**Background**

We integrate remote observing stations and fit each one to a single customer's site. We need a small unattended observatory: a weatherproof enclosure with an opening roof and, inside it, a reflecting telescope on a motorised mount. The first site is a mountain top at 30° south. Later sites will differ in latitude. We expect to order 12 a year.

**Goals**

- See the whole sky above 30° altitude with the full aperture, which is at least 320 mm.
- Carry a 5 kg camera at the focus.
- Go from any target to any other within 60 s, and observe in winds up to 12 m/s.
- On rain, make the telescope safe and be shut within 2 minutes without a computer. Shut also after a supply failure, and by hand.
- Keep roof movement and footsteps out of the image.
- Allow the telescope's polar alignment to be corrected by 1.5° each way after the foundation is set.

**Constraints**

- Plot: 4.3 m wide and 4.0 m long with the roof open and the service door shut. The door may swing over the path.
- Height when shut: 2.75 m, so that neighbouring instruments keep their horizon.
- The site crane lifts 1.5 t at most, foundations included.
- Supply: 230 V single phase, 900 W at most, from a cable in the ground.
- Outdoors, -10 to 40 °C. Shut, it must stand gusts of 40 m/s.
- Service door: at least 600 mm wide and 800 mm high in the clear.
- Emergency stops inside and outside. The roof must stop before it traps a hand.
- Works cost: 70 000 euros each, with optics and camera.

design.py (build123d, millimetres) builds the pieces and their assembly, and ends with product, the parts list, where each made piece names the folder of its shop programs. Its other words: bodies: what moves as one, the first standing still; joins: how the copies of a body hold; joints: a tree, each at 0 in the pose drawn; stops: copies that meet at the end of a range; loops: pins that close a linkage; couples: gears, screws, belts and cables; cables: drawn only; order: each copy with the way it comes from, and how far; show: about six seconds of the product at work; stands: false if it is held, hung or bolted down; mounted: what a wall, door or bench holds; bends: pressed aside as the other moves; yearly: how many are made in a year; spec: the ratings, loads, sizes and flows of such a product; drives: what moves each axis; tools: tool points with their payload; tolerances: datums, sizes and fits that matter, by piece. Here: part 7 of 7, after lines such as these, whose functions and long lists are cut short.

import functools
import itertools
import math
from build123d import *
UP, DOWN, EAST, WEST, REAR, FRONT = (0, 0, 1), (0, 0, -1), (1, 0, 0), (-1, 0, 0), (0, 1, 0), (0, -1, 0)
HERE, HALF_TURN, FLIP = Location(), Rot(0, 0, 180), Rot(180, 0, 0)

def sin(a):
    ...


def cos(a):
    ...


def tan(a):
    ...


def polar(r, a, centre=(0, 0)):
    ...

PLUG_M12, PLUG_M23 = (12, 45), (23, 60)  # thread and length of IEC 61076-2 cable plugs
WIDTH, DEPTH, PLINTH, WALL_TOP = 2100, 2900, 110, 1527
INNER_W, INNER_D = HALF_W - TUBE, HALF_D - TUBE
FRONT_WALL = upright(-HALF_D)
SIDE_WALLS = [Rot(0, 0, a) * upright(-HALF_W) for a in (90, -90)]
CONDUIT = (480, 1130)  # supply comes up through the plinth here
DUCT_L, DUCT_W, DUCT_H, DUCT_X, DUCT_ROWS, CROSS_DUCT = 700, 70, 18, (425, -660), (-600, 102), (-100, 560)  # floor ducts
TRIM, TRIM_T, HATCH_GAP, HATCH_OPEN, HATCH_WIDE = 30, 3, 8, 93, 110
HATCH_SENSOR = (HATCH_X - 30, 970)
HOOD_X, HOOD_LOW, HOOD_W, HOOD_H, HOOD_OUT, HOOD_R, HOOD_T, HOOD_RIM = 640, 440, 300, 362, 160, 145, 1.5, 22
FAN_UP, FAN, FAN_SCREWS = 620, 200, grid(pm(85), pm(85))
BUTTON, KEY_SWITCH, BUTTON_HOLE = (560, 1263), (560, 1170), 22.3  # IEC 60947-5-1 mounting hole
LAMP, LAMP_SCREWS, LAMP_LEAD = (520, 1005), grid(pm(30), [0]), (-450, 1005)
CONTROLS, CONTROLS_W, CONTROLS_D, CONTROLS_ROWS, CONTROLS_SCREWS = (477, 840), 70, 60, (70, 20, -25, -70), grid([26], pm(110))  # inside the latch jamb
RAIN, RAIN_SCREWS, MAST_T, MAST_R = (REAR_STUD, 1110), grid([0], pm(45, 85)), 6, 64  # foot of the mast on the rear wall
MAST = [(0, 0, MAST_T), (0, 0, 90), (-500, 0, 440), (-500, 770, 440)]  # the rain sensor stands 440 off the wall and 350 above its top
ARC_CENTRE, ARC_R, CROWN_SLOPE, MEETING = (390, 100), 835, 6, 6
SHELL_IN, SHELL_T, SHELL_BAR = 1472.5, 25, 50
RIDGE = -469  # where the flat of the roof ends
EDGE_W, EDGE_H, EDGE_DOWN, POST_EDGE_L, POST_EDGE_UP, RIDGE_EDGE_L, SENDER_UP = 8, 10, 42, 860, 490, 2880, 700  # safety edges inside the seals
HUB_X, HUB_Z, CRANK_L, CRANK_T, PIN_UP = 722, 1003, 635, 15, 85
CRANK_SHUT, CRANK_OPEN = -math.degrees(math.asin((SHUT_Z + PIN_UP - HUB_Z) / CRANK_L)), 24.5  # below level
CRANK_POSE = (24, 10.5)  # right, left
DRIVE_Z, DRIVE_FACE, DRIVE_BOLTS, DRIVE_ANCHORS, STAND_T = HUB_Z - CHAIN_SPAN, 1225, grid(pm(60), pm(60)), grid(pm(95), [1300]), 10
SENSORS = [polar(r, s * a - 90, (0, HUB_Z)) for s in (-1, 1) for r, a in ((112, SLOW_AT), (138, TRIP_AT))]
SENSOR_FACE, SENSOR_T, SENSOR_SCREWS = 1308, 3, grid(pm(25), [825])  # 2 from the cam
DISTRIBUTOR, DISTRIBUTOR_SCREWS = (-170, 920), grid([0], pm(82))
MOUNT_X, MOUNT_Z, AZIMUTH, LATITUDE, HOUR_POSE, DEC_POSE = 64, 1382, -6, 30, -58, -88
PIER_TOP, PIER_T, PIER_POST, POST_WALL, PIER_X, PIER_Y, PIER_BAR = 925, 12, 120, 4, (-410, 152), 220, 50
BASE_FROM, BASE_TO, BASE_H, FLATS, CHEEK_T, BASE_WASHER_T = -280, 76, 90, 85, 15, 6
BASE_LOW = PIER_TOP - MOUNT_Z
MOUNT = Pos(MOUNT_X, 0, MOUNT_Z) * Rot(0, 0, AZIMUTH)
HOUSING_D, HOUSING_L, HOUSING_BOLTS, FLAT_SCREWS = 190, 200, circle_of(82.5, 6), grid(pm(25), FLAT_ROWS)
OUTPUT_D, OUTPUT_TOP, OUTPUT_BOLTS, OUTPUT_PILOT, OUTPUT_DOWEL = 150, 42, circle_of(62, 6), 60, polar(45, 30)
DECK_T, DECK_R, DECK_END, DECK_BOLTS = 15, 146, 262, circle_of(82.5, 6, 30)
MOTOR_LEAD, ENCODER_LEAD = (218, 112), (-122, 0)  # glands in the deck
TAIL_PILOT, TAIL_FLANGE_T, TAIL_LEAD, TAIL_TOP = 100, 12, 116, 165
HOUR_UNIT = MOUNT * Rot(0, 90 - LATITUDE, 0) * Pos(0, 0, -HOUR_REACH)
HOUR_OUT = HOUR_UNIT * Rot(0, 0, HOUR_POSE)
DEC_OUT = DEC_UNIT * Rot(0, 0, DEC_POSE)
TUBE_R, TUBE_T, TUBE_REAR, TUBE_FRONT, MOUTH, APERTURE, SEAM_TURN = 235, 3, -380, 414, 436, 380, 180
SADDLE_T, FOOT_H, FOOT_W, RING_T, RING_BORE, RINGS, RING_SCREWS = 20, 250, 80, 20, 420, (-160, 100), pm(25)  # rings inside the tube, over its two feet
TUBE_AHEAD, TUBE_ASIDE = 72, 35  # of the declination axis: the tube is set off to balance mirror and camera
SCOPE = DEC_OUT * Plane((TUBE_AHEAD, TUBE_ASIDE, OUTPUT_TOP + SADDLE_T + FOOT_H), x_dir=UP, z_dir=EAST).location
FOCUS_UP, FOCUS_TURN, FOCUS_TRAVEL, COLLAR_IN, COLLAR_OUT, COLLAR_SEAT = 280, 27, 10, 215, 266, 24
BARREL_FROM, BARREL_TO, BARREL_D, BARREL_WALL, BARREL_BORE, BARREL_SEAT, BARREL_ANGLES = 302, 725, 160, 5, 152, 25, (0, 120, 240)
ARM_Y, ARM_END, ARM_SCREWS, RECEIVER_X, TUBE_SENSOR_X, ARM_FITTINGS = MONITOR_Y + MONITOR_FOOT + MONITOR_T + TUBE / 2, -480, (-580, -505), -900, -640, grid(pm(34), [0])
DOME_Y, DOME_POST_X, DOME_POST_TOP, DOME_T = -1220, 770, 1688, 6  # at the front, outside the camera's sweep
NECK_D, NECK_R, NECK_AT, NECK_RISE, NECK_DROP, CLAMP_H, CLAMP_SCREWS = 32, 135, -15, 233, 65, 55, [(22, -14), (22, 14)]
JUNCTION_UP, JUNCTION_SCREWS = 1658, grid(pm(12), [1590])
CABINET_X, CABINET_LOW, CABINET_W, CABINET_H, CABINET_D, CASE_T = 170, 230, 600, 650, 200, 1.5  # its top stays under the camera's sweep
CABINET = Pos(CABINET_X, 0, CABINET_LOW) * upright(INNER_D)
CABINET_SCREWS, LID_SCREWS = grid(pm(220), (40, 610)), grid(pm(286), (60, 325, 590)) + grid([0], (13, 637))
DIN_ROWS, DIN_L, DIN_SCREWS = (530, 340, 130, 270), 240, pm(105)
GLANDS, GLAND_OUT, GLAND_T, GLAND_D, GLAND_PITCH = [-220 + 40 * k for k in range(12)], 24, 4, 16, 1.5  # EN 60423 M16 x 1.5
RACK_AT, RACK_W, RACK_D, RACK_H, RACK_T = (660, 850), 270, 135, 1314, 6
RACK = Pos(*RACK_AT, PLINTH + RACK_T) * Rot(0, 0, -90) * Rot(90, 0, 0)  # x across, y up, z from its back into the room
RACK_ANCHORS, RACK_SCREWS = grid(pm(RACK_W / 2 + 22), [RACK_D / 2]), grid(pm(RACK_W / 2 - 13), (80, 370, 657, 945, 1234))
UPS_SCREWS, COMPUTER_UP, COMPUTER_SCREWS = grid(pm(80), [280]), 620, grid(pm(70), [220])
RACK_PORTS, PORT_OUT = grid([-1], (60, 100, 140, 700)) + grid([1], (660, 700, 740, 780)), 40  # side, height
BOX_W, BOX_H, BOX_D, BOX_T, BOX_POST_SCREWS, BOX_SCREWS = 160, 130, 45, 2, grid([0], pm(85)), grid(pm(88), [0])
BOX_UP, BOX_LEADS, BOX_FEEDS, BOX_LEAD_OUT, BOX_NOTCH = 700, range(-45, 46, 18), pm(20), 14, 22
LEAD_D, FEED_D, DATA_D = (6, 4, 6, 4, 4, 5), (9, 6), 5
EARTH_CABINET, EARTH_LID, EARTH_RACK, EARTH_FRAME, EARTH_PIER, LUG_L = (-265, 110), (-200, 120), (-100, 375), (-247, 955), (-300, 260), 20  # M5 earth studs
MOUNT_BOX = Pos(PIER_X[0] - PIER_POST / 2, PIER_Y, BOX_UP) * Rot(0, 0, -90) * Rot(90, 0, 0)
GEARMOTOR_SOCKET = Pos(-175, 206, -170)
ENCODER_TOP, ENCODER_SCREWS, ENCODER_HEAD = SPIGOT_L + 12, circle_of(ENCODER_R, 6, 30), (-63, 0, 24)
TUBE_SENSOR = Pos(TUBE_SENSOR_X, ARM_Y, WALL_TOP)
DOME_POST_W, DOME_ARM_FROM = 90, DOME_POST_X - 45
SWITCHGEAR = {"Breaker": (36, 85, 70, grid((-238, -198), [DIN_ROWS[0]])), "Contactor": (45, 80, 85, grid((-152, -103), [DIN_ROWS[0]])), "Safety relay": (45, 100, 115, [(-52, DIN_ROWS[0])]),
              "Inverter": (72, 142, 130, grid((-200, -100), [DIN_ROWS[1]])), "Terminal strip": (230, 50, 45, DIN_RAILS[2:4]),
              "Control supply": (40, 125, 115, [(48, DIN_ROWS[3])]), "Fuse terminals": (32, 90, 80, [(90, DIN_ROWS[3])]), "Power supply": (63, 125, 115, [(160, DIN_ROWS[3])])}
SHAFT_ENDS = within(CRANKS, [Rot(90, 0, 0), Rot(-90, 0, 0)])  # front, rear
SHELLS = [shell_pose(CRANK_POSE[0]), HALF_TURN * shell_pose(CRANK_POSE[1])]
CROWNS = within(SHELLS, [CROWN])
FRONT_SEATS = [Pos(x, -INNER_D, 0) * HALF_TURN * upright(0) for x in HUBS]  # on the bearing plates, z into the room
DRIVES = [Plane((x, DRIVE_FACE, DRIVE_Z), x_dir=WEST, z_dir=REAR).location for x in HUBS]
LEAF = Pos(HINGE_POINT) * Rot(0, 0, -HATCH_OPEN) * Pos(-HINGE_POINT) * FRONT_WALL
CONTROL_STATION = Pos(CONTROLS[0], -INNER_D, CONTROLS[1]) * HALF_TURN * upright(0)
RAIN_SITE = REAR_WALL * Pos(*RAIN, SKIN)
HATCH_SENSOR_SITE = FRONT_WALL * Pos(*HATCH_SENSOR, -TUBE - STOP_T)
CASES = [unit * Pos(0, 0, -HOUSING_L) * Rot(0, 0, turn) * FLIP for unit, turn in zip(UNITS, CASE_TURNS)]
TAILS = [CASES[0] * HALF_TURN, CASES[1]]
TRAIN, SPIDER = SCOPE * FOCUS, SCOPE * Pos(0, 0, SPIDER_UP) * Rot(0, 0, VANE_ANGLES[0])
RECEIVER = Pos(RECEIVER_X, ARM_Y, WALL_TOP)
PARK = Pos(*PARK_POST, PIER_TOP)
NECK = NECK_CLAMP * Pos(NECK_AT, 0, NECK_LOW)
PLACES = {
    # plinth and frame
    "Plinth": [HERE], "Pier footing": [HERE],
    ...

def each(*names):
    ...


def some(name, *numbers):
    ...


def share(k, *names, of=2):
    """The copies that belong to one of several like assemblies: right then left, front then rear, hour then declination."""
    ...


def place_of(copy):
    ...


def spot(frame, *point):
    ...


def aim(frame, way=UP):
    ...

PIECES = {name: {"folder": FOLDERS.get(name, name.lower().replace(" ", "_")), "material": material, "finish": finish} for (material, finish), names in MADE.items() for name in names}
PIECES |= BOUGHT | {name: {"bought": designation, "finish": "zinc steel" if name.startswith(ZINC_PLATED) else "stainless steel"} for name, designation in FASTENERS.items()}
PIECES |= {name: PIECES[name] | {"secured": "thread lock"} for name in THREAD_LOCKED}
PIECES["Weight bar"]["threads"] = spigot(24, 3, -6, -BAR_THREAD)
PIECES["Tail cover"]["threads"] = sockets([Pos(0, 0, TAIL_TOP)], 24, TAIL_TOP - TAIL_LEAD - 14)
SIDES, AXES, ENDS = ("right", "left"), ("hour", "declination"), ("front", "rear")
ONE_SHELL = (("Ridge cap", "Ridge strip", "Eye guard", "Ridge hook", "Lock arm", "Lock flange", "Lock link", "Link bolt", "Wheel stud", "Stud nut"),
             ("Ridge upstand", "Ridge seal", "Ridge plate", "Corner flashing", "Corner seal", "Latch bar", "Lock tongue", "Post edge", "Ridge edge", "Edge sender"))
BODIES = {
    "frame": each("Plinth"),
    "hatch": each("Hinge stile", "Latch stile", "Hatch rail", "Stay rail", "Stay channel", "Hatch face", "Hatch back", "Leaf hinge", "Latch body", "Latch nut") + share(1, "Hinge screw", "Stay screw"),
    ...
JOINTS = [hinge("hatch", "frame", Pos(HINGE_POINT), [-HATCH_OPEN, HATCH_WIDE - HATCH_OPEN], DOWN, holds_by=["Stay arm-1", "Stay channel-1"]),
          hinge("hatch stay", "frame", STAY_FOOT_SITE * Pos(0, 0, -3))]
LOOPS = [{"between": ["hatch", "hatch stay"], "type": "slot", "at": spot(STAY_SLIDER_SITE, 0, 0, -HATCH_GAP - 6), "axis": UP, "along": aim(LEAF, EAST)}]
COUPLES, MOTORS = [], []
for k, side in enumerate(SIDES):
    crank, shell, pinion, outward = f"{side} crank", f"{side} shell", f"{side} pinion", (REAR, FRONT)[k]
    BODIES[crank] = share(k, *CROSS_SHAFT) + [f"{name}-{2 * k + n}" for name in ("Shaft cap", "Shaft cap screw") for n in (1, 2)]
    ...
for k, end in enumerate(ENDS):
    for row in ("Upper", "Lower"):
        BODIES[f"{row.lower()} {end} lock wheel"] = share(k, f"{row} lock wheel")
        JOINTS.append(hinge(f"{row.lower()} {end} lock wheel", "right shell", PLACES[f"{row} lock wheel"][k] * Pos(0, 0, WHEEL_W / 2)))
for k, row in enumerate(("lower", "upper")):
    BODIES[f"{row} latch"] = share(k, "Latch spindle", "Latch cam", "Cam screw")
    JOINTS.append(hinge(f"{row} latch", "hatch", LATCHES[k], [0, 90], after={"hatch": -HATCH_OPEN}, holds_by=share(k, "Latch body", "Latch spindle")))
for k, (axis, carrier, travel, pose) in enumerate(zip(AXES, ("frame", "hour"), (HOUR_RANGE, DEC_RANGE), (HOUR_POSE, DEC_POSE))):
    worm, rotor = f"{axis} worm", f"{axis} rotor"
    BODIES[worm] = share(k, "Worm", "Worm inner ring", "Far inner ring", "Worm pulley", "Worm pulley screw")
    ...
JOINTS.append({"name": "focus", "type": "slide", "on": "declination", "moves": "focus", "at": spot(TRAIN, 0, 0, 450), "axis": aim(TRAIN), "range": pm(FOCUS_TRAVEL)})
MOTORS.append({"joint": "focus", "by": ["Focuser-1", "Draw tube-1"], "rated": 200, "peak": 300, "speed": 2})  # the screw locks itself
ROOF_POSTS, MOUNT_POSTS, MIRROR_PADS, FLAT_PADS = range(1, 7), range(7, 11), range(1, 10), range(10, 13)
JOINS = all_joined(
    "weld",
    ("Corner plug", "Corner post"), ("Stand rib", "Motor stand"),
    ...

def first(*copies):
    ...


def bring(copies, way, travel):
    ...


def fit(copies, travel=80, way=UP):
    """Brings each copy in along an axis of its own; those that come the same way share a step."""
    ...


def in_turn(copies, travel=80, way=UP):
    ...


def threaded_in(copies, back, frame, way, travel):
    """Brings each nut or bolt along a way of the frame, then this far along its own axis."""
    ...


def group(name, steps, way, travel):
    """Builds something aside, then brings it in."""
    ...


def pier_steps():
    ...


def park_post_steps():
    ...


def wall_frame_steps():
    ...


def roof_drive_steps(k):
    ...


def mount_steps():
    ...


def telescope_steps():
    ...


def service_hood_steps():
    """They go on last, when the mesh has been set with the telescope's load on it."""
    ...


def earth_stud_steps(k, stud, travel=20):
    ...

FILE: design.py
def equipment_steps():
    under_drip = lambda case: [aim(case, move) for move in ((0, 0, 3), (0, -10, 0), (0, 0, 100))]
    lid_screws, cabinet_end, rack_end = each("Lid screw"), len(LID_SCREWS), len(LID_SCREWS + RACK_SCREWS)
    cabinet = (first("Cabinet-1") + fit(each("Cabinet lip"), 30) + fit(each("Cabinet top"), 30, REAR) + fit(each("Gland plate"), 30, FRONT) + [{"put": ["Cabinet seal-1"], "path": under_drip(CABINET)}]
               + fit(some("Standoff", *ROOF_POSTS), 30, DOWN) + fit(each("Gland")[:-1], 30) + in_turn(some("Earth lug", 4, 5), 20) + earth_stud_steps(1, "Main earth stud-1")
               + fit(each("DIN rail"), 220) + fit(each("DIN screw"), 220) + fit(each(*SWITCHGEAR), 220) + fit(each("Roof board"), 220) + fit(some("Board screw", *ROOF_POSTS), 220)
               + fit(["Stop surround-2"]) + fit(["Stop button-3", "Isolator-1"]) + fit(some("Button nut", 3, 4), 60))
    lid = first("Cabinet lid-1") + earth_stud_steps(2, "Earth stud-1")
    cover = first("Rack cover-1") + fit(each("Louvre")) + fit(each("Louvre screw"))
    rack = (first("Rack-1") + fit(each("Rack lip"), 30) + fit(each("Rack foot"), 30, FRONT) + fit(each("Rack top"), 30, REAR) + [{"put": ["Rack seal-1"], "path": under_drip(RACK)}]
            + fit(each("Rack gland"), 20) + threaded_in(each("Gland nut"), 30, RACK, UP, 150) + [{"put": ["UPS-1"], "path": [aim(RACK, (0, 30, 0)), aim(RACK, (0, 0, 170))]}] + fit(each("Computer"), 170) + fit(each("Rack screw"))
            + earth_stud_steps(3, "Earth stud-2", 170) + [{"group": "rack cover", "steps": cover}, {"put": ["@rack cover"], "path": under_drip(RACK)}] + fit(lid_screws[cabinet_end:rack_end]))
    box = (first("Box plate-1") + fit(some("Standoff", *MOUNT_POSTS), 30, DOWN) + fit(each("Mount board")) + fit(some("Board screw", *MOUNT_POSTS))
           + bring(each("Lead grommet", "Feed grommet"), WEST, 30))
    monitor = first("Seeing monitor-1") + fit(each("Dew shield")) + bring(each("Monitor bracket"), REAR, 50) + fit(each("Monitor screw"), 30) + fit(["Plug-6"], 20)
    post = first("Dome arm-1") + bring(each("Dome post"), UP, 30) + bring(each("Dome cap"), UP, 30)
    station = first("Control station-1") + fit(["Stop button-2"] + each("Push button"))
    return (group("dome post", post, UP, 200) + fit(each("Monitor arm"), 200) + fit(some("Earth lug", 6, 7), 20) + fit(each("Earth screw"), 20)
            + group("cabinet", cabinet, FRONT, 220) + threaded_in(some("Bracket screw", 3, 4, 5, 6), 260, HERE, UP, 1500)
            + [{"group": "cabinet lid", "steps": lid}, {"put": ["@cabinet lid"], "path": under_drip(CABINET)}] + fit(lid_screws[:cabinet_end])
            + group("rack", rack, UP, 1500) + fit(some("Anchor washer", 11, 12)) + fit(some("Anchor bolt", 11, 12))
            + group("mount box", box, WEST, 100) + fit(each("Box screw")) + fit(each("Box cover")) + fit(lid_screws[rack_end:])
            + fit(each("Edge receiver", "Tube sensor")) + fit(some("Fitting screw", 7, 8, 9, 10), 20)
            + group("monitor", monitor, UP, 400) + threaded_in(some("Bracket screw", 1, 2), 190, HERE, UP, 500) + group("control station", station, REAR, 70) + fit(some("Fitting screw", 3, 4), 70)
            + fit(each("Neck clamp")) + fit(each("Neck clamp screw")) + fit(each("Junction box")) + fit(some("Fitting screw", 5, 6))
            + fit(each("Gooseneck")) + fit(each("Dome camera"), 40, DOWN) + fit(each("Neck set screw"), 30))


def wall_steps():
    steps = fit(each("Fan"), 100) + fit(each("Fan screw")) + fit(each("Hatch seal"))
    for k, side in enumerate(SIDES):
        steps += group(f"{side} wall", first(f"Side skin-{k + 1}") + fit(share(k, "Side lining"), 40, DOWN), aim(SIDE_WALLS[k]), 100)
    steps += group("rear wall", first("Rear skin-1") + bring(each("Rear lining", "Corner lining"), FRONT, 40), REAR, 150) + fit(each("Front skin"), 150) + fit(each("Wall screw"))
    steps += fit(each("Shaft seal", "Hatch trim", "Filter", "Stop plate", "Warning lamp"), 100) + fit(["Stop surround-1"]) + fit(["Stop button-1"] + each("Key switch", "Hatch sensor"))
    steps += fit(some("Button nut", 1, 2) + each("Hatch sensor nut")) + fit(some("Fitting screw", 1, 2))
    steps += group("mast", first("Mast flange-1") + fit(each("Mast")), REAR, 100) + fit(each("Mast screw"), 25) + fit(each("Rain sensor")) + fit(each("Mast set screw")) + fit(each("Wall bush"), 65, DOWN)
    for k in range(2):
        steps += group(f"hood {k + 1}", first(f"Hood flange-{k + 1}") + fit(share(k, "Hood"), 30) + bring(share(k, "Hood side"), DOWN, 400), FRONT, 100)
        track = first(f"Track-{k + 1}") + fit(share(k, "Keeper post")) + fit(share(k, "Post screw")) + fit(share(k, "Buffer"), 100)
        steps += fit(share(k, "Track pad")) + group(f"{ENDS[k]} track", track, UP, 100)
    hatch = (first("Hinge stile-1") + fit(each("Hatch rail", "Stay rail")) + fit(each("Latch stile")) + fit(each("Hatch face")) + fit(each("Hatch back"), way=DOWN)
             + bring(each("Leaf hinge", "Jamb hinge"), aim(LEAF), 80) + fit(share(1, "Hinge screw")) + bring(each("Latch body", "Latch spindle"), aim(LEAF), 100) + fit(each("Latch nut"))
             + fit(each("Latch cam"), way=DOWN) + fit(each("Cam screw")) + bring(each("Stay channel", "Stay arm", "Stay foot"), UP, 40) + fit(share(1, "Stay screw"), 20))
    return steps + fit(each("Hood screw", "Track bolt")) + threaded_in(each("Track screw"), 25, HERE, UP, 400) + group("hatch", hatch, FRONT, 100) + fit(share(0, "Hinge screw", "Stay screw"), 30)


def shell_steps(k):
    mine, shell = functools.partial(share, k), SHELLS[k]
    ends = [aim(shell, FRONT), aim(shell, REAR)]
    own = lambda *names: [name for name in names if name in ONE_SHELL[k]]

    def from_ends(names, inside=False, travel=60, of=4):
        return [step for n in (0, 1) for step in bring(share(2 * k + n if of == 4 else n, *names, of=of), ends[n - inside], travel)]

    steps = (first(f"Shell beam-{2 * k + 2}") + from_ends(["Shell rail"]) + bring(mine("Rib"), aim(shell), 100) + from_ends(["Meeting post"]) + fit([f"Shell beam-{2 * k + 1}"])
             + fit(mine("Eye sleeve"), 60, DOWN) + from_ends(["Shell brace", "Pin gusset"]) + from_ends(["Shell tie", "Roller gusset"]) + fit(each(*own("Latch bar", "Ridge hook")), 50, DOWN)
             + fit(mine("Eave carrier"), 60, DOWN) + fit(each(*own("Ridge strip")), 50, FRONT))
    for n in (0, 1):
        end = functools.partial(share, 2 * k + n, of=4)
        rings = [share(4 * k + 2 * n + m, "Roller inner ring", "Roller outer ring", of=8) for m in (0, 1)]
        roller = first(*end("Roller")) + bring(rings[0], ends[n - 1], 60) + bring(rings[1], ends[n - 1], 60)
        steps += fit(end("Axle")) + fit(end("Axle bolt"), 100) + fit(end("Axle nut")) + group(f"{SIDES[k]} {ENDS[n]} roller", roller, ends[n - 1], 130) + fit(end("Roller spacer"), 100)
        if k == 0:
            arm = (first(f"Lock arm-{n + 1}") + fit(share(n, "Lock flange"), 30) + bring(share(n, "Lock link"), ends[n - 1], 30) + fit(share(n, "Link bolt", "Upper lock wheel", "Lower lock wheel"))
                   + fit(some("Wheel stud", n + 1, n + 3)) + fit(some("Stud nut", n + 1, n + 3)))
            steps += fit(end("Lock spacer")) + group(f"{ENDS[n]} lock arm", arm, ends[n - 1], 80)
        else:
            steps += bring([f"Lock tongue-{n + 1}"], ends[n - 1], 80) + fit(end("Lock spacer"))
        steps += fit(end("Axle washer")) + fit(end("Axle screw"))
    steps += (from_ends(["Cheek lining"]) + from_ends(["Cheek"]) + from_ends(["Edge trim", "Skirt"]) + fit(mine("Skirt screw")) + fit(mine("Shell pin")) + fit(mine("Pin nut"))
              + from_ends(own("Eye guard", "Ridge plate", "Corner flashing"), of=2)
              + bring(mine("Middle panel", "End panel", "Mirrored end panel"), aim(shell, polar(1, 45)[:1] + (0, sin(45))), 200) + fit(each(*own("Ridge cap", "Ridge upstand")))
              + fit(mine("Ridge screw", "Eave screw", "Eye bolt")) + threaded_in(mine("Eye nut")[:1], 18, shell, REAR, 200) + threaded_in(mine("Eye nut")[1:], 18, shell, FRONT, 200)
              + fit(mine("Roof insulation"), 60, DOWN)
              + fit(mine("Lower seal") + each(*own("Corner seal")), 60, DOWN) + fit(mine("Eave seal"), 30, REAR)
              + fit(mine("Meeting seal") + each(*own("Ridge seal", "Post edge", "Ridge edge", "Edge sender")), 40))
    return group(f"{SIDES[k]} shell", steps, UP, 1400)


def crank_steps():
    steps = fit(each("Keeper"), 100) + fit(each("Keeper screw")) + in_turn(each("Crank key"), 40, EAST)
    for n, end in enumerate(SHAFT_ENDS):
        crank = first(f"Crank-{n + 1}") + fit([f"Crank hub-{n + 1}"], 40, DOWN) + fit([f"Crank bush-{n + 1}"], 30)
        steps += group(f"crank {n + 1}", crank, aim(end), 100)
    return steps + fit(some("Shaft cap", 1, 2, 3, 4) + each("Pin washer")) + fit(some("Shaft cap screw", 1, 2, 3, 4) + each("Pin screw"))


ORDER = (first("Plinth-1", "Pier footing-1") + fit(each("Gland")[-1:] + each("Floor duct")) + pier_steps() + wall_frame_steps() + roof_drive_steps(0) + roof_drive_steps(1)
         + mount_steps() + telescope_steps() + service_hood_steps() + park_post_steps() + equipment_steps() + wall_steps() + shell_steps(0) + shell_steps(1) + crank_steps())


# ---- cables
def lead(d, *legs, finish="black rubber", radius=None):
    """A cable along the corners of its legs, each (body, frame, points); its bends are four diameters in radius, or as given."""
    corners = [(body, Vector(spot(frame, *point))) for body, frame, points in legs for point in points]
    ways = [(b - a).normalized() for (_, a), (_, b) in zip(corners, corners[1:])]
    stops = [(*corners[0], ways[0])]
    for (body, corner), before, after in zip(corners[1:], ways, ways[1:]):
        back = (radius or 4 * d) * tan(before.get_angle(after) / 2)
        stops += [stop for stop in ((body, corner - before * back, before), (body, corner + after * back, after)) if (stop[1] - stops[-1][1]).length > 0.5][:1 + (back > 0.5)]
    stops.append((*corners[-1], ways[-1]))
    return {"d": d, "finish": finish, "through": [[body, spot(HERE, *point), aim(HERE, way)] for body, point, way in stops]}


def fixed(frame, *points):
    return ("frame", frame, points)


def earth_wire(k, *legs):
    """From a lug on."""
    return lead(4, fixed(PLACES["Earth lug"][k - 1], (LUG_L, 0, 3), (LUG_L + 30, 0, 3)), *legs, finish="#6fa82a plastic")


def into_lug(k):
    return fixed(PLACES["Earth lug"][k - 1], (LUG_L + 40, 0, 3), (LUG_L, 0, 3))


def to_gland(k, height):
    """From this height up through a gland of the cabinet to its terminals."""
    return fixed(CABINET, (GLANDS[k], height - CABINET_LOW, GLAND_OUT), (GLANDS[k], DIN_ROWS[2] - 25, GLAND_OUT))


def box_lead(k):
    return fixed(MOUNT_BOX, *((BOX_LEADS[k], y, BOX_T + BOX_LEAD_OUT) for y in (36, 270)))


def box_feed(k):
    return fixed(MOUNT_BOX, (BOX_FEEDS[k], -36, BOX_T + BOX_LEAD_OUT), (BOX_FEEDS[k], -200, BOX_T + BOX_LEAD_OUT), (BOX_FEEDS[k], FLOOR - BOX_UP, 60))


def into_hour_tail(x, y):
    return fixed(HOUR_UNIT, (x, y, -HOUSING_L - TAIL_TOP - 60), (x, y, -HOUSING_L))


def to_telescope(n):
    """From the hour shaft's top out of the head's window, round the gear case into its tail, through the declination shaft, and behind the tube to the camera train."""
    (x, y), side, top, lift = BUNDLE[n], 6 * (n - 1), 98 + 7 * n, OUTPUT_TOP + SADDLE_T + 8
    case = [(side, -DECK_R - 18, -40), (side, -DECK_R - 18, TAIL_LEAD), (side, 0, TAIL_LEAD), (side, 0, 0)]
    round_tube = [(*polar(TUBE_R + 9, 140 - 24 * k), side - TUBE_AHEAD) for k in range(6)]
    along_tube = [(*polar(TUBE_R + 9, -2 - 1.5 * n), z) for z in (side - TUBE_AHEAD + 40, FOCUS_UP - 130)]
    return (("hour", HOUR_OUT, [(x, y, 0), (x, y, top), (x, FLATS + 45, top)]), ("hour", CASES[1], case), ("declination", DEC_OUT, [(side, 0, 0), (side, 0, lift), (side, -70, lift)]),
            ("declination", SCOPE, round_tube + along_tube))


def into_plug(copy, body="frame"):
    return (body, place_of(copy), [(0, 0, PLUG_M12[1] + 30), (0, 0, PLUG_M12[1])])


def to_camera(k):
    """With slack for the focuser's travel."""
    return ("declination", TRAIN, [(70 + 8 * k, -125, 330)]), ("focus", TRAIN, [(70 + 8 * k, -150, 620)]), into_plug(f"Plug-{4 + k}", "focus")


def into_encoder(k, body):
    """Through the deck's second gland."""
    return (body, CASES[k], [(*ENCODER_LEAD, -45), (*ENCODER_LEAD, ENCODER_HEAD[2]), ENCODER_HEAD])


def from_rack(k):
    """From the unit inside, out through a gland of the rack."""
    side, height = RACK_PORTS[k]
    return fixed(RACK, *((side * x, height, PORT_OUT) for x in (105 if height < COMPUTER_UP else 100, RACK_W / 2 + 62)))


def along_cross_duct(k):
    """From the computer down to the floor, over the right trunk and along the duct behind the pier."""
    x, y, z = 720 - 12 * k, CROSS_DUCT[1] - 15 + 15 * k, PLINTH + RACK_T + RACK_PORTS[4 + k][1]
    return from_rack(4 + k), fixed(HERE, (x, RACK_FRONT, z), (x, RACK_FRONT, FLOOR), (x, y, FLOOR), (500, y, FLOOR), (DUCT_X[0], y, FLOOR + 12), (350, y, FLOOR), ((-555, -570, -650)[k], y, FLOOR))


def down_to_distributor(x, y):
    """From the monitor's arm, under the lock tongue's way."""
    return fixed(HERE, (x, -1230, 1555), (x, -1230, 1300), (-BUS_X - 14, y, 1200), (-BUS_X - 14, y, BUS_TOP))


FLOOR, UNDER_CABINET, RACK_FRONT, BUS_Y = PLINTH + 5, PLINTH + 50, RACK_AT[1] - RACK_W / 2 - 62, 25 - INNER_D
BUNDLE = [(-5, -5), (5, -3), (0, 1)]  # where the telescope's three cables lie in the hour shaft
BUS_X, BUS_LOW, BUS_TOP = HUB_X + DISTRIBUTOR[0], DISTRIBUTOR[1] - 72, DISTRIBUTOR[1] + 72
CABINET_WIRES = [
    [(180, 155, 25), (180, 180, 25), (180, 180, 146), (-205, 180, 146), (-205, 537, 146), (-248, 537, 146)],  # supply and the UPS's remote off: terminals to main switch
    [(-248, 544, 136), (-228, 544, 136), (-228, 605, 136), (-238, 605, 45), (-238, 572.5, 45)],  # main switch to the first breaker
    [(-248, 487.5, 25), (-248, 192, 25), (140, 192, 25), (140, 155, 25)],  # first breaker to the UPS's terminals
    [(100, 155, 31), (100, 178, 31), (-10, 178, 31), (-10, 605, 31), (-198, 605, 31), (-198, 572.5, 31)],  # the UPS's output to the second breaker
    [(-190, 487.5, 30), (-190, 462, 30), (-152, 462, 30), (-152, 490, 30)], [(-145, 570, 50), (-145, 592, 50), (-110, 592, 50), (-110, 570, 50)],  # on through both contactors
    [(-110, 490, 20), (-110, 411, 20)], [(-100, 490, 65), (-100, 440, 65), (-200, 440, 65), (-200, 411, 65)],  # to the inverters
    [(-200, 269, 14), (-200, 155, 14)], [(-100, 269, 14), (-100, 155, 14)],  # inverters to terminals
    [(-205, 487.5, 48), (-205, 450, 48), (40, 450, 48), (40, 332.5, 48)], [(56, 332.5, 75), (56, 355, 75), (150, 355, 75), (150, 332.5, 75)],  # second breaker to both supplies
    [(48, 207.5, 45), (48, 185, 45), (82, 185, 45), (82, 225, 45)], [(140, 207.5, 55), (140, 185, 55), (98, 185, 55), (98, 225, 55)],  # supplies to fuses
    [(82, 315, 24), (82, 360, 24), (48, 360, 24), (48, 445, 24), (73, 445, 16)], [(90, 225, 16), (90, 155, 16)], [(98, 315, 40), (98, 365, 40), (-40, 365, 40), (-40, 480, 40)],  # fuses to roof board, terminals and safety relay
    [(90, 315, 56), (90, 468, 56), (-138, 468, 56), (-138, 490, 56)], [(-88, 490, 30), (-88, 430, 30), (-48, 430, 30), (-48, 155, 30)],  # the mount's motor rail, through the contactors
    [(-60, 580, 20), (-60, 618, 20), (-165, 618, 20), (-165, 570, 20)], [(-45, 580, 62), (-45, 602, 62), (-95, 602, 62), (-95, 570, 62)],  # safety relay to the coils
    [(-34, 480, 20.5), (-34, 155, 20.5)], [(-249.5, 440, 138), (-52, 440, 138), (-52, 440, 90), (-52, 480, 90)],  # stop circuits to the safety relay
    [(115, 386, 16), (115, 155, 16)], [(210, 386, 16), (210, 155, 16)],  # roof board to terminals: sensors, fans
    [(187, 386, 16), (187, 365, 16), (199, 340, 16), (199, 155, 16)], [(160, 476, 16), (160, 505, 16), (237, 505, 16), (237, 155, 16)],  # the same: computer, buttons and park
    [(76, 400, 16), (-64, 400, 16)], [(-136, 400, 16), (-164, 400, 16)],  # roof board to inverters
]
# Electrics.
#   230 V 4 A: conduit, main switch, first 10 A / 30 mA breaker, UPS (1000 W), which feeds the computer and the second breaker. The main switch's auxiliary contact turns the UPS off.
#   Behind the second breaker: both 24 V supplies, and two contactors in series for the two inverters.
#   24 V 5 A, controls: a 2 A fuse to the roof board, which feeds fans, lamp and sensors, and a 2 A fuse to safety relay, coils and safety sensors. A fault on the mount leaves them live.
#   24 V 10 A, mount: an 8 A fuse and both contactors to steppers and focuser (6.3 A peak); a 4 A fuse to camera and mount board (1.9 A). 5 V 0.3 A: a regulator on each board.
#   On the mount board each lead has a fuse of its own: steppers 4 A, focuser 0.5 A, camera 2.5 A, logic and encoders 0.5 A.
#   Roof motors (250 W, 1.3 A), their brakes and encoders: one inverter each, by a 9 mm hybrid cable of 1.5 mm2.
#   Four travel sensors, rain sensor, both park sensors, key switch and three buttons: inputs of the roof board, by the distributors' 8 mm trunks, the control station's cable and the rain sensor's own.
#   Fans (0.5 A each), warning lamp, the inverters' run inputs and the PARK line to the mount board: outputs of the roof board.
#   On rain or SHUT the roof board raises PARK, the mount board parks both axes without the computer, and the roof shuts once the weights and the tube's reflector are both seen.
#   Three stop buttons, safety edges (by radio), hatch sensor and four overtravel sensors: safety relay. It drops both contactors: the roof brakes fall in, and the mount's motors lose their supply.
#   With the key at SERVICE remote commands are dead, and the roof creeps only while a button is held; the relay then passes over the hatch sensor and, for the way back, over a tripped
#   overtravel sensor or safety edge. It never passes over a stop button.
#   Hour and declination steppers (3 A peak, drivers built in): mount board, by 6 mm cables. Ring encoders: mount board, by 4 mm cables.
#   Focuser: 24 V and the computer's RS-485 line from the mount board. Camera: 24 V from the mount board, and an Ethernet cable of its own to the computer.
#   Seeing monitor and dome camera: the computer's PoE ports.
#   Earth: the supply's earth ends on the terminal strip; 6 mm2 wires go on to the cabinet, its lid, the wall frame and the pier. The rack is earthed from the UPS, each motor by its cable.
CABLES = [
    lead(9, fixed(HERE, (*CONDUIT, 10), (*CONDUIT, UNDER_CABINET + 12)), to_gland(10, UNDER_CABINET)),
    *(lead(d, from_rack(k), fixed(HERE, (CABINET_X + GLANDS[9 - k], 1120, UNDER_CABINET)), to_gland(9 - k, UNDER_CABINET)) for k, d in enumerate((8, 8, 5))),  # UPS: in, out, remote off
    lead(7, fixed(RACK, (0, 330, PORT_OUT), (0, COMPUTER_UP, PORT_OUT))),
    lead(6, from_rack(3), fixed(HERE, (540, 1030, 816), (540, 1030, FLOOR + 15), (CABINET_X + GLANDS[6], 1120, FLOOR + 15)), to_gland(6, FLOOR + 15)),
    *(lead(9, fixed(drive * GEARMOTOR_SOCKET, (0, 0, PLUG_M23[1]), (0, 0, 100)), fixed(drive, (x, 206, -70), (x, UNDER_CABINET - DRIVE_Z, -70)), to_gland(k, UNDER_CABINET))
      for drive, x, k in zip(DRIVES, (170, -400), (11, 0))),
    *(lead(8, fixed(HERE, (s * BUS_X, BUS_Y, BUS_LOW), (s * BUS_X, BUS_Y, FLOOR), (x + s * 12, -1250, FLOOR), (x + s * 12, y, FLOOR)), to_gland(k, FLOOR))
      for s, x, y, k in zip((1, -1), DUCT_X, (1200, 700), (5, 2))),
    lead(8, fixed(CONTROL_STATION, (0, -100, 30), (0, FLOOR - CONTROLS[1], 30)), fixed(HERE, (DUCT_X[0] - 12, -1250, FLOOR), (DUCT_X[0] - 12, 1170, FLOOR)), to_gland(4, FLOOR)),
    *(lead(4, fixed(seat, (x, y, INNER_D - SENSOR_FACE - SENSOR_T - 30), (x, y, 26 + 10 * side * x / abs(x)), (side * 142, y, 26 + 10 * side * x / abs(x))))
      for seat, side in zip(FRONT_SEATS, (1, -1)) for x, y in SENSORS),
    *(lead(4, fixed(HERE, (s * HOOD_X, -1410, FAN_UP + 98), (s * HOOD_X, -1410, 760), (s * 570, -1368, 790), (s * 570, -1368, BUS_LOW))) for s in (-1, 1)),
    *(lead(5, fixed(HERE, (x, back, z), (x, -1378, z), (to, -1378, z - 70), (to, -1378, CONTROLS[1] + 100))) for (x, z), back, to in ((BUTTON, -1402.3, 462), (KEY_SWITCH, -1400.8, 474))),
    lead(4, fixed(HATCH_SENSOR_SITE, (0, 0, -31), (0, 0, -62), (80, 0, -62), (115, 0, -22), (BUS_X - 28 - HATCH_SENSOR[0], 0, -22))),
    lead(4, fixed(FRONT_WALL, (40 - LAMP[0], LAMP[1], 23), (*LAMP_LEAD, 23), (*LAMP_LEAD, -78), (-538, 1045, -78), (-538, BUS_TOP, -78))),
    lead(5, fixed(RAIN_SITE, *reversed(MAST[1:]), (0, 0, -115), (0, FLOOR - RAIN[1], -115)), to_gland(1, FLOOR), radius=MAST_R),
    lead(5, fixed(PARK, (0, -20, 25), (0, -90, 25), (0, -90, -700)), fixed(HERE, (330, -1000, FLOOR), (380, -1330, FLOOR + 14), (BUS_X - 16, BUS_Y + 12, FLOOR + 14), (BUS_X - 16, BUS_Y + 12, BUS_LOW))),
    lead(4, fixed(TUBE_SENSOR, (0, -12, 28)), down_to_distributor(TUBE_SENSOR_X, -1362)), lead(4, fixed(RECEIVER, (0, -18, 28)), down_to_distributor(RECEIVER_X, -1376)),
    *(lead(3, ("left shell", CROWNS[1], [(RIDGE - EDGE_H / 2, s * y, -EDGE_DOWN) for y in (RIDGE_EDGE_L / 2, SHELL_IN + EDGE_W / 2)]),
           ("left shell", SHELLS[1], [(MEETING - EDGE_H / 2, s * (SHELL_IN + EDGE_W / 2), POST_EDGE_UP + POST_EDGE_L / 2)])) for s in (-1, 1)),
    lead(3, ("left shell", SHELLS[1], [(MEETING + 5, SHELL_IN - 18, SENDER_UP), (-2, SHELL_IN - 18, SENDER_UP), (-2, SHELL_IN, SENDER_UP)])),
    lead(FEED_D[0], box_feed(0), fixed(HERE, (-530, 480, FLOOR), (-530, 560, FLOOR + 14), (-500, 680, FLOOR)), to_gland(3, FLOOR)),
    lead(FEED_D[1], *along_cross_duct(0), fixed(MOUNT_BOX, *reversed(box_feed(1)[2]))),
    lead(6, *along_cross_duct(2), fixed(HERE, (-650, -1250, FLOOR), (-495, -1350, FLOOR), (-495, -1350, 1300)), into_plug("Plug-6")),
    lead(6, from_rack(7), fixed(HERE, (740, RACK_FRONT, 896), (740, RACK_FRONT, FLOOR), (740, -900, FLOOR), (660, DOME_Y, FLOOR), (660, DOME_Y, JUNCTION_UP - 48))),
    lead(6, fixed(NECK, (-2 * NECK_R, 0, NECK_RISE - NECK_DROP), *((NECK_R * (cos(a) / cos(7.5) - 1), 0, NECK_RISE + NECK_R * sin(a) / cos(7.5)) for a in (172.5 - 15 * n for n in range(12)))),
         fixed(HERE, (DOME_POST_X + NECK_AT, DOME_Y, JUNCTION_UP), (DOME_ARM_FROM, DOME_Y, JUNCTION_UP))),
    lead(LEAD_D[0], box_lead(0), fixed(HERE, (-400, 330, PIER_TOP + 30)), fixed(CASES[0], (MOTOR_LEAD[0], 200, -52), (*MOTOR_LEAD, -52)), into_plug("Plug-1")),
    lead(LEAD_D[1], box_lead(1), fixed(MOUNT, (-480, -150, BASE_LOW + 20), (-290, -150, BASE_LOW + 20)), fixed(CASES[0], (ENCODER_LEAD[0], 110, -45)), into_encoder(0, "frame")),
    lead(LEAD_D[2], box_lead(2), into_hour_tail(-4, 6), ("hour", HOUR_OUT, [(-4, 6, 0), (-4, 6, 122), (-4, FLATS + 45, 122), (-4, FLATS + 45, 380)]), ("hour", CASES[1], [(*MOTOR_LEAD, -60)]),
         into_plug("Plug-2", "hour")),
    lead(LEAD_D[3], box_lead(3), into_hour_tail(5, 5), ("hour", HOUR_OUT, [(5, 5, 0), (5, 5, 85)]), into_encoder(1, "hour")),
    lead(LEAD_D[4], box_lead(4), into_hour_tail(*BUNDLE[0]), *to_telescope(0), into_plug("Plug-3", "declination")),
    lead(LEAD_D[5], box_lead(5), into_hour_tail(*BUNDLE[1]), *to_telescope(1), *to_camera(0)),
    lead(DATA_D, *along_cross_duct(1), fixed(HERE, (-570, 60, FLOOR), (-570, 60, 950)), fixed(TAILS[0], (0, -110, TAIL_LEAD), (0, 0, TAIL_LEAD), (0, 0, 0)), *to_telescope(2), *to_camera(1)),
    *(lead(4, fixed(CABINET, *wire)) for wire in CABINET_WIRES),
    earth_wire(1, fixed(CABINET, (-215, 55, EARTH_CABINET[1]), (-210, 55, 30), (-210, DIN_ROWS[2] - 25, 30))),
    earth_wire(2, fixed(CABINET, (-222, 230, 120), (-222, 230, 32), (-222, DIN_ROWS[2] + 25, 32))),
    earth_wire(3, fixed(RACK, (-50, EARTH_RACK[1], PORT_OUT), (-50, 330, PORT_OUT))),
    earth_wire(6, fixed(HERE, (-475, 1380, 300), (-400, 1290, CABINET_LOW - 7)), into_lug(4)),
    earth_wire(7, fixed(HERE, (EARTH_PIER[0], 310, FLOOR), (EARTH_PIER[0], 460, FLOOR), (-480, 480, FLOOR), (-480, 560, FLOOR + 12), (-450, 680, FLOOR), (-95, 1230, FLOOR + 20)), into_lug(5)),
]

SHUT = {f"{side} crank": round(CRANK_SHUT - pose, 2) for side, pose in zip(SIDES, CRANK_POSE)}
OPEN = {f"{side} crank": round(CRANK_OPEN - pose, 2) for side, pose in zip(SIDES, CRANK_POSE)}

product = {
    "name": "Clamshell robotic observatory",
    "yearly": 12,
    "pieces": PIECES,
    "bodies": BODIES,
    "joins": JOINS,
    "joints": JOINTS,
    "stops": [{"joint": "hatch", "at": -HATCH_OPEN, "between": ["Hatch back-1", "Hatch seal-1"]},
              {"joint": "hatch", "at": HATCH_WIDE - HATCH_OPEN, "between": ["Stay arm-1", "Stay channel-1"]}],
    "bends": [[f"Eave seal-{k}", f"Side skin-{k}"] for k in (1, 2)],
    "loops": LOOPS,
    "couples": COUPLES,
    "drives": MOTORS,
    "tools": [{"on": "Camera-1", "at": spot(TRAIN, 0, 0, BARREL_TO), "payload_kg": 5}],
    "cables": CABLES,
    "order": ORDER,
    "show": [
        {"move": {"hatch": -HATCH_OPEN}, "seconds": 0.5},  # no drive runs by remote command while it is open
        {"move": {"lower latch": 90, "upper latch": 90, **OPEN}, "seconds": 0.4},
        {"move": {"hour": -HOUR_POSE, "declination": -DEC_POSE - 40}, "seconds": 1.1},
        {"move": {"focus": FOCUS_TRAVEL}, "seconds": 0.3},
        {"move": {"hour": 0, "declination": 0, "focus": 0}, "seconds": 0.9},
        {"move": SHUT, "seconds": 1.4},
        {"move": {"right crank": 0, "left crank": 0, "lower latch": 0, "upper latch": 0}, "seconds": 1.4},
        {"move": {"hatch": 0}, "seconds": 0.5},
    ],
    # The head's dowel holes are reamed with the two axes set square, each wheel hub's once it is screwed to its shaft.
    "tolerances": {"together": [["Head plate", "Head cheek"], ["Axis housing", "Head cheek"], ["Axis shaft", "Wheel hub"]]},
    # The mass is an estimate: about 1000 kg of observatory and 1520 kg of concrete.
    "spec": {"grams": 2520000, "volts": 230, "watts": 900, "use": "outdoor", "celsius": [-10, 40], "loads": [{"joint": f"{side} crank", "newton_metres": 1500} for side in SIDES]},
    "stands": False,
    "mounted": ["Plinth-1", "Pier footing-1"],
}
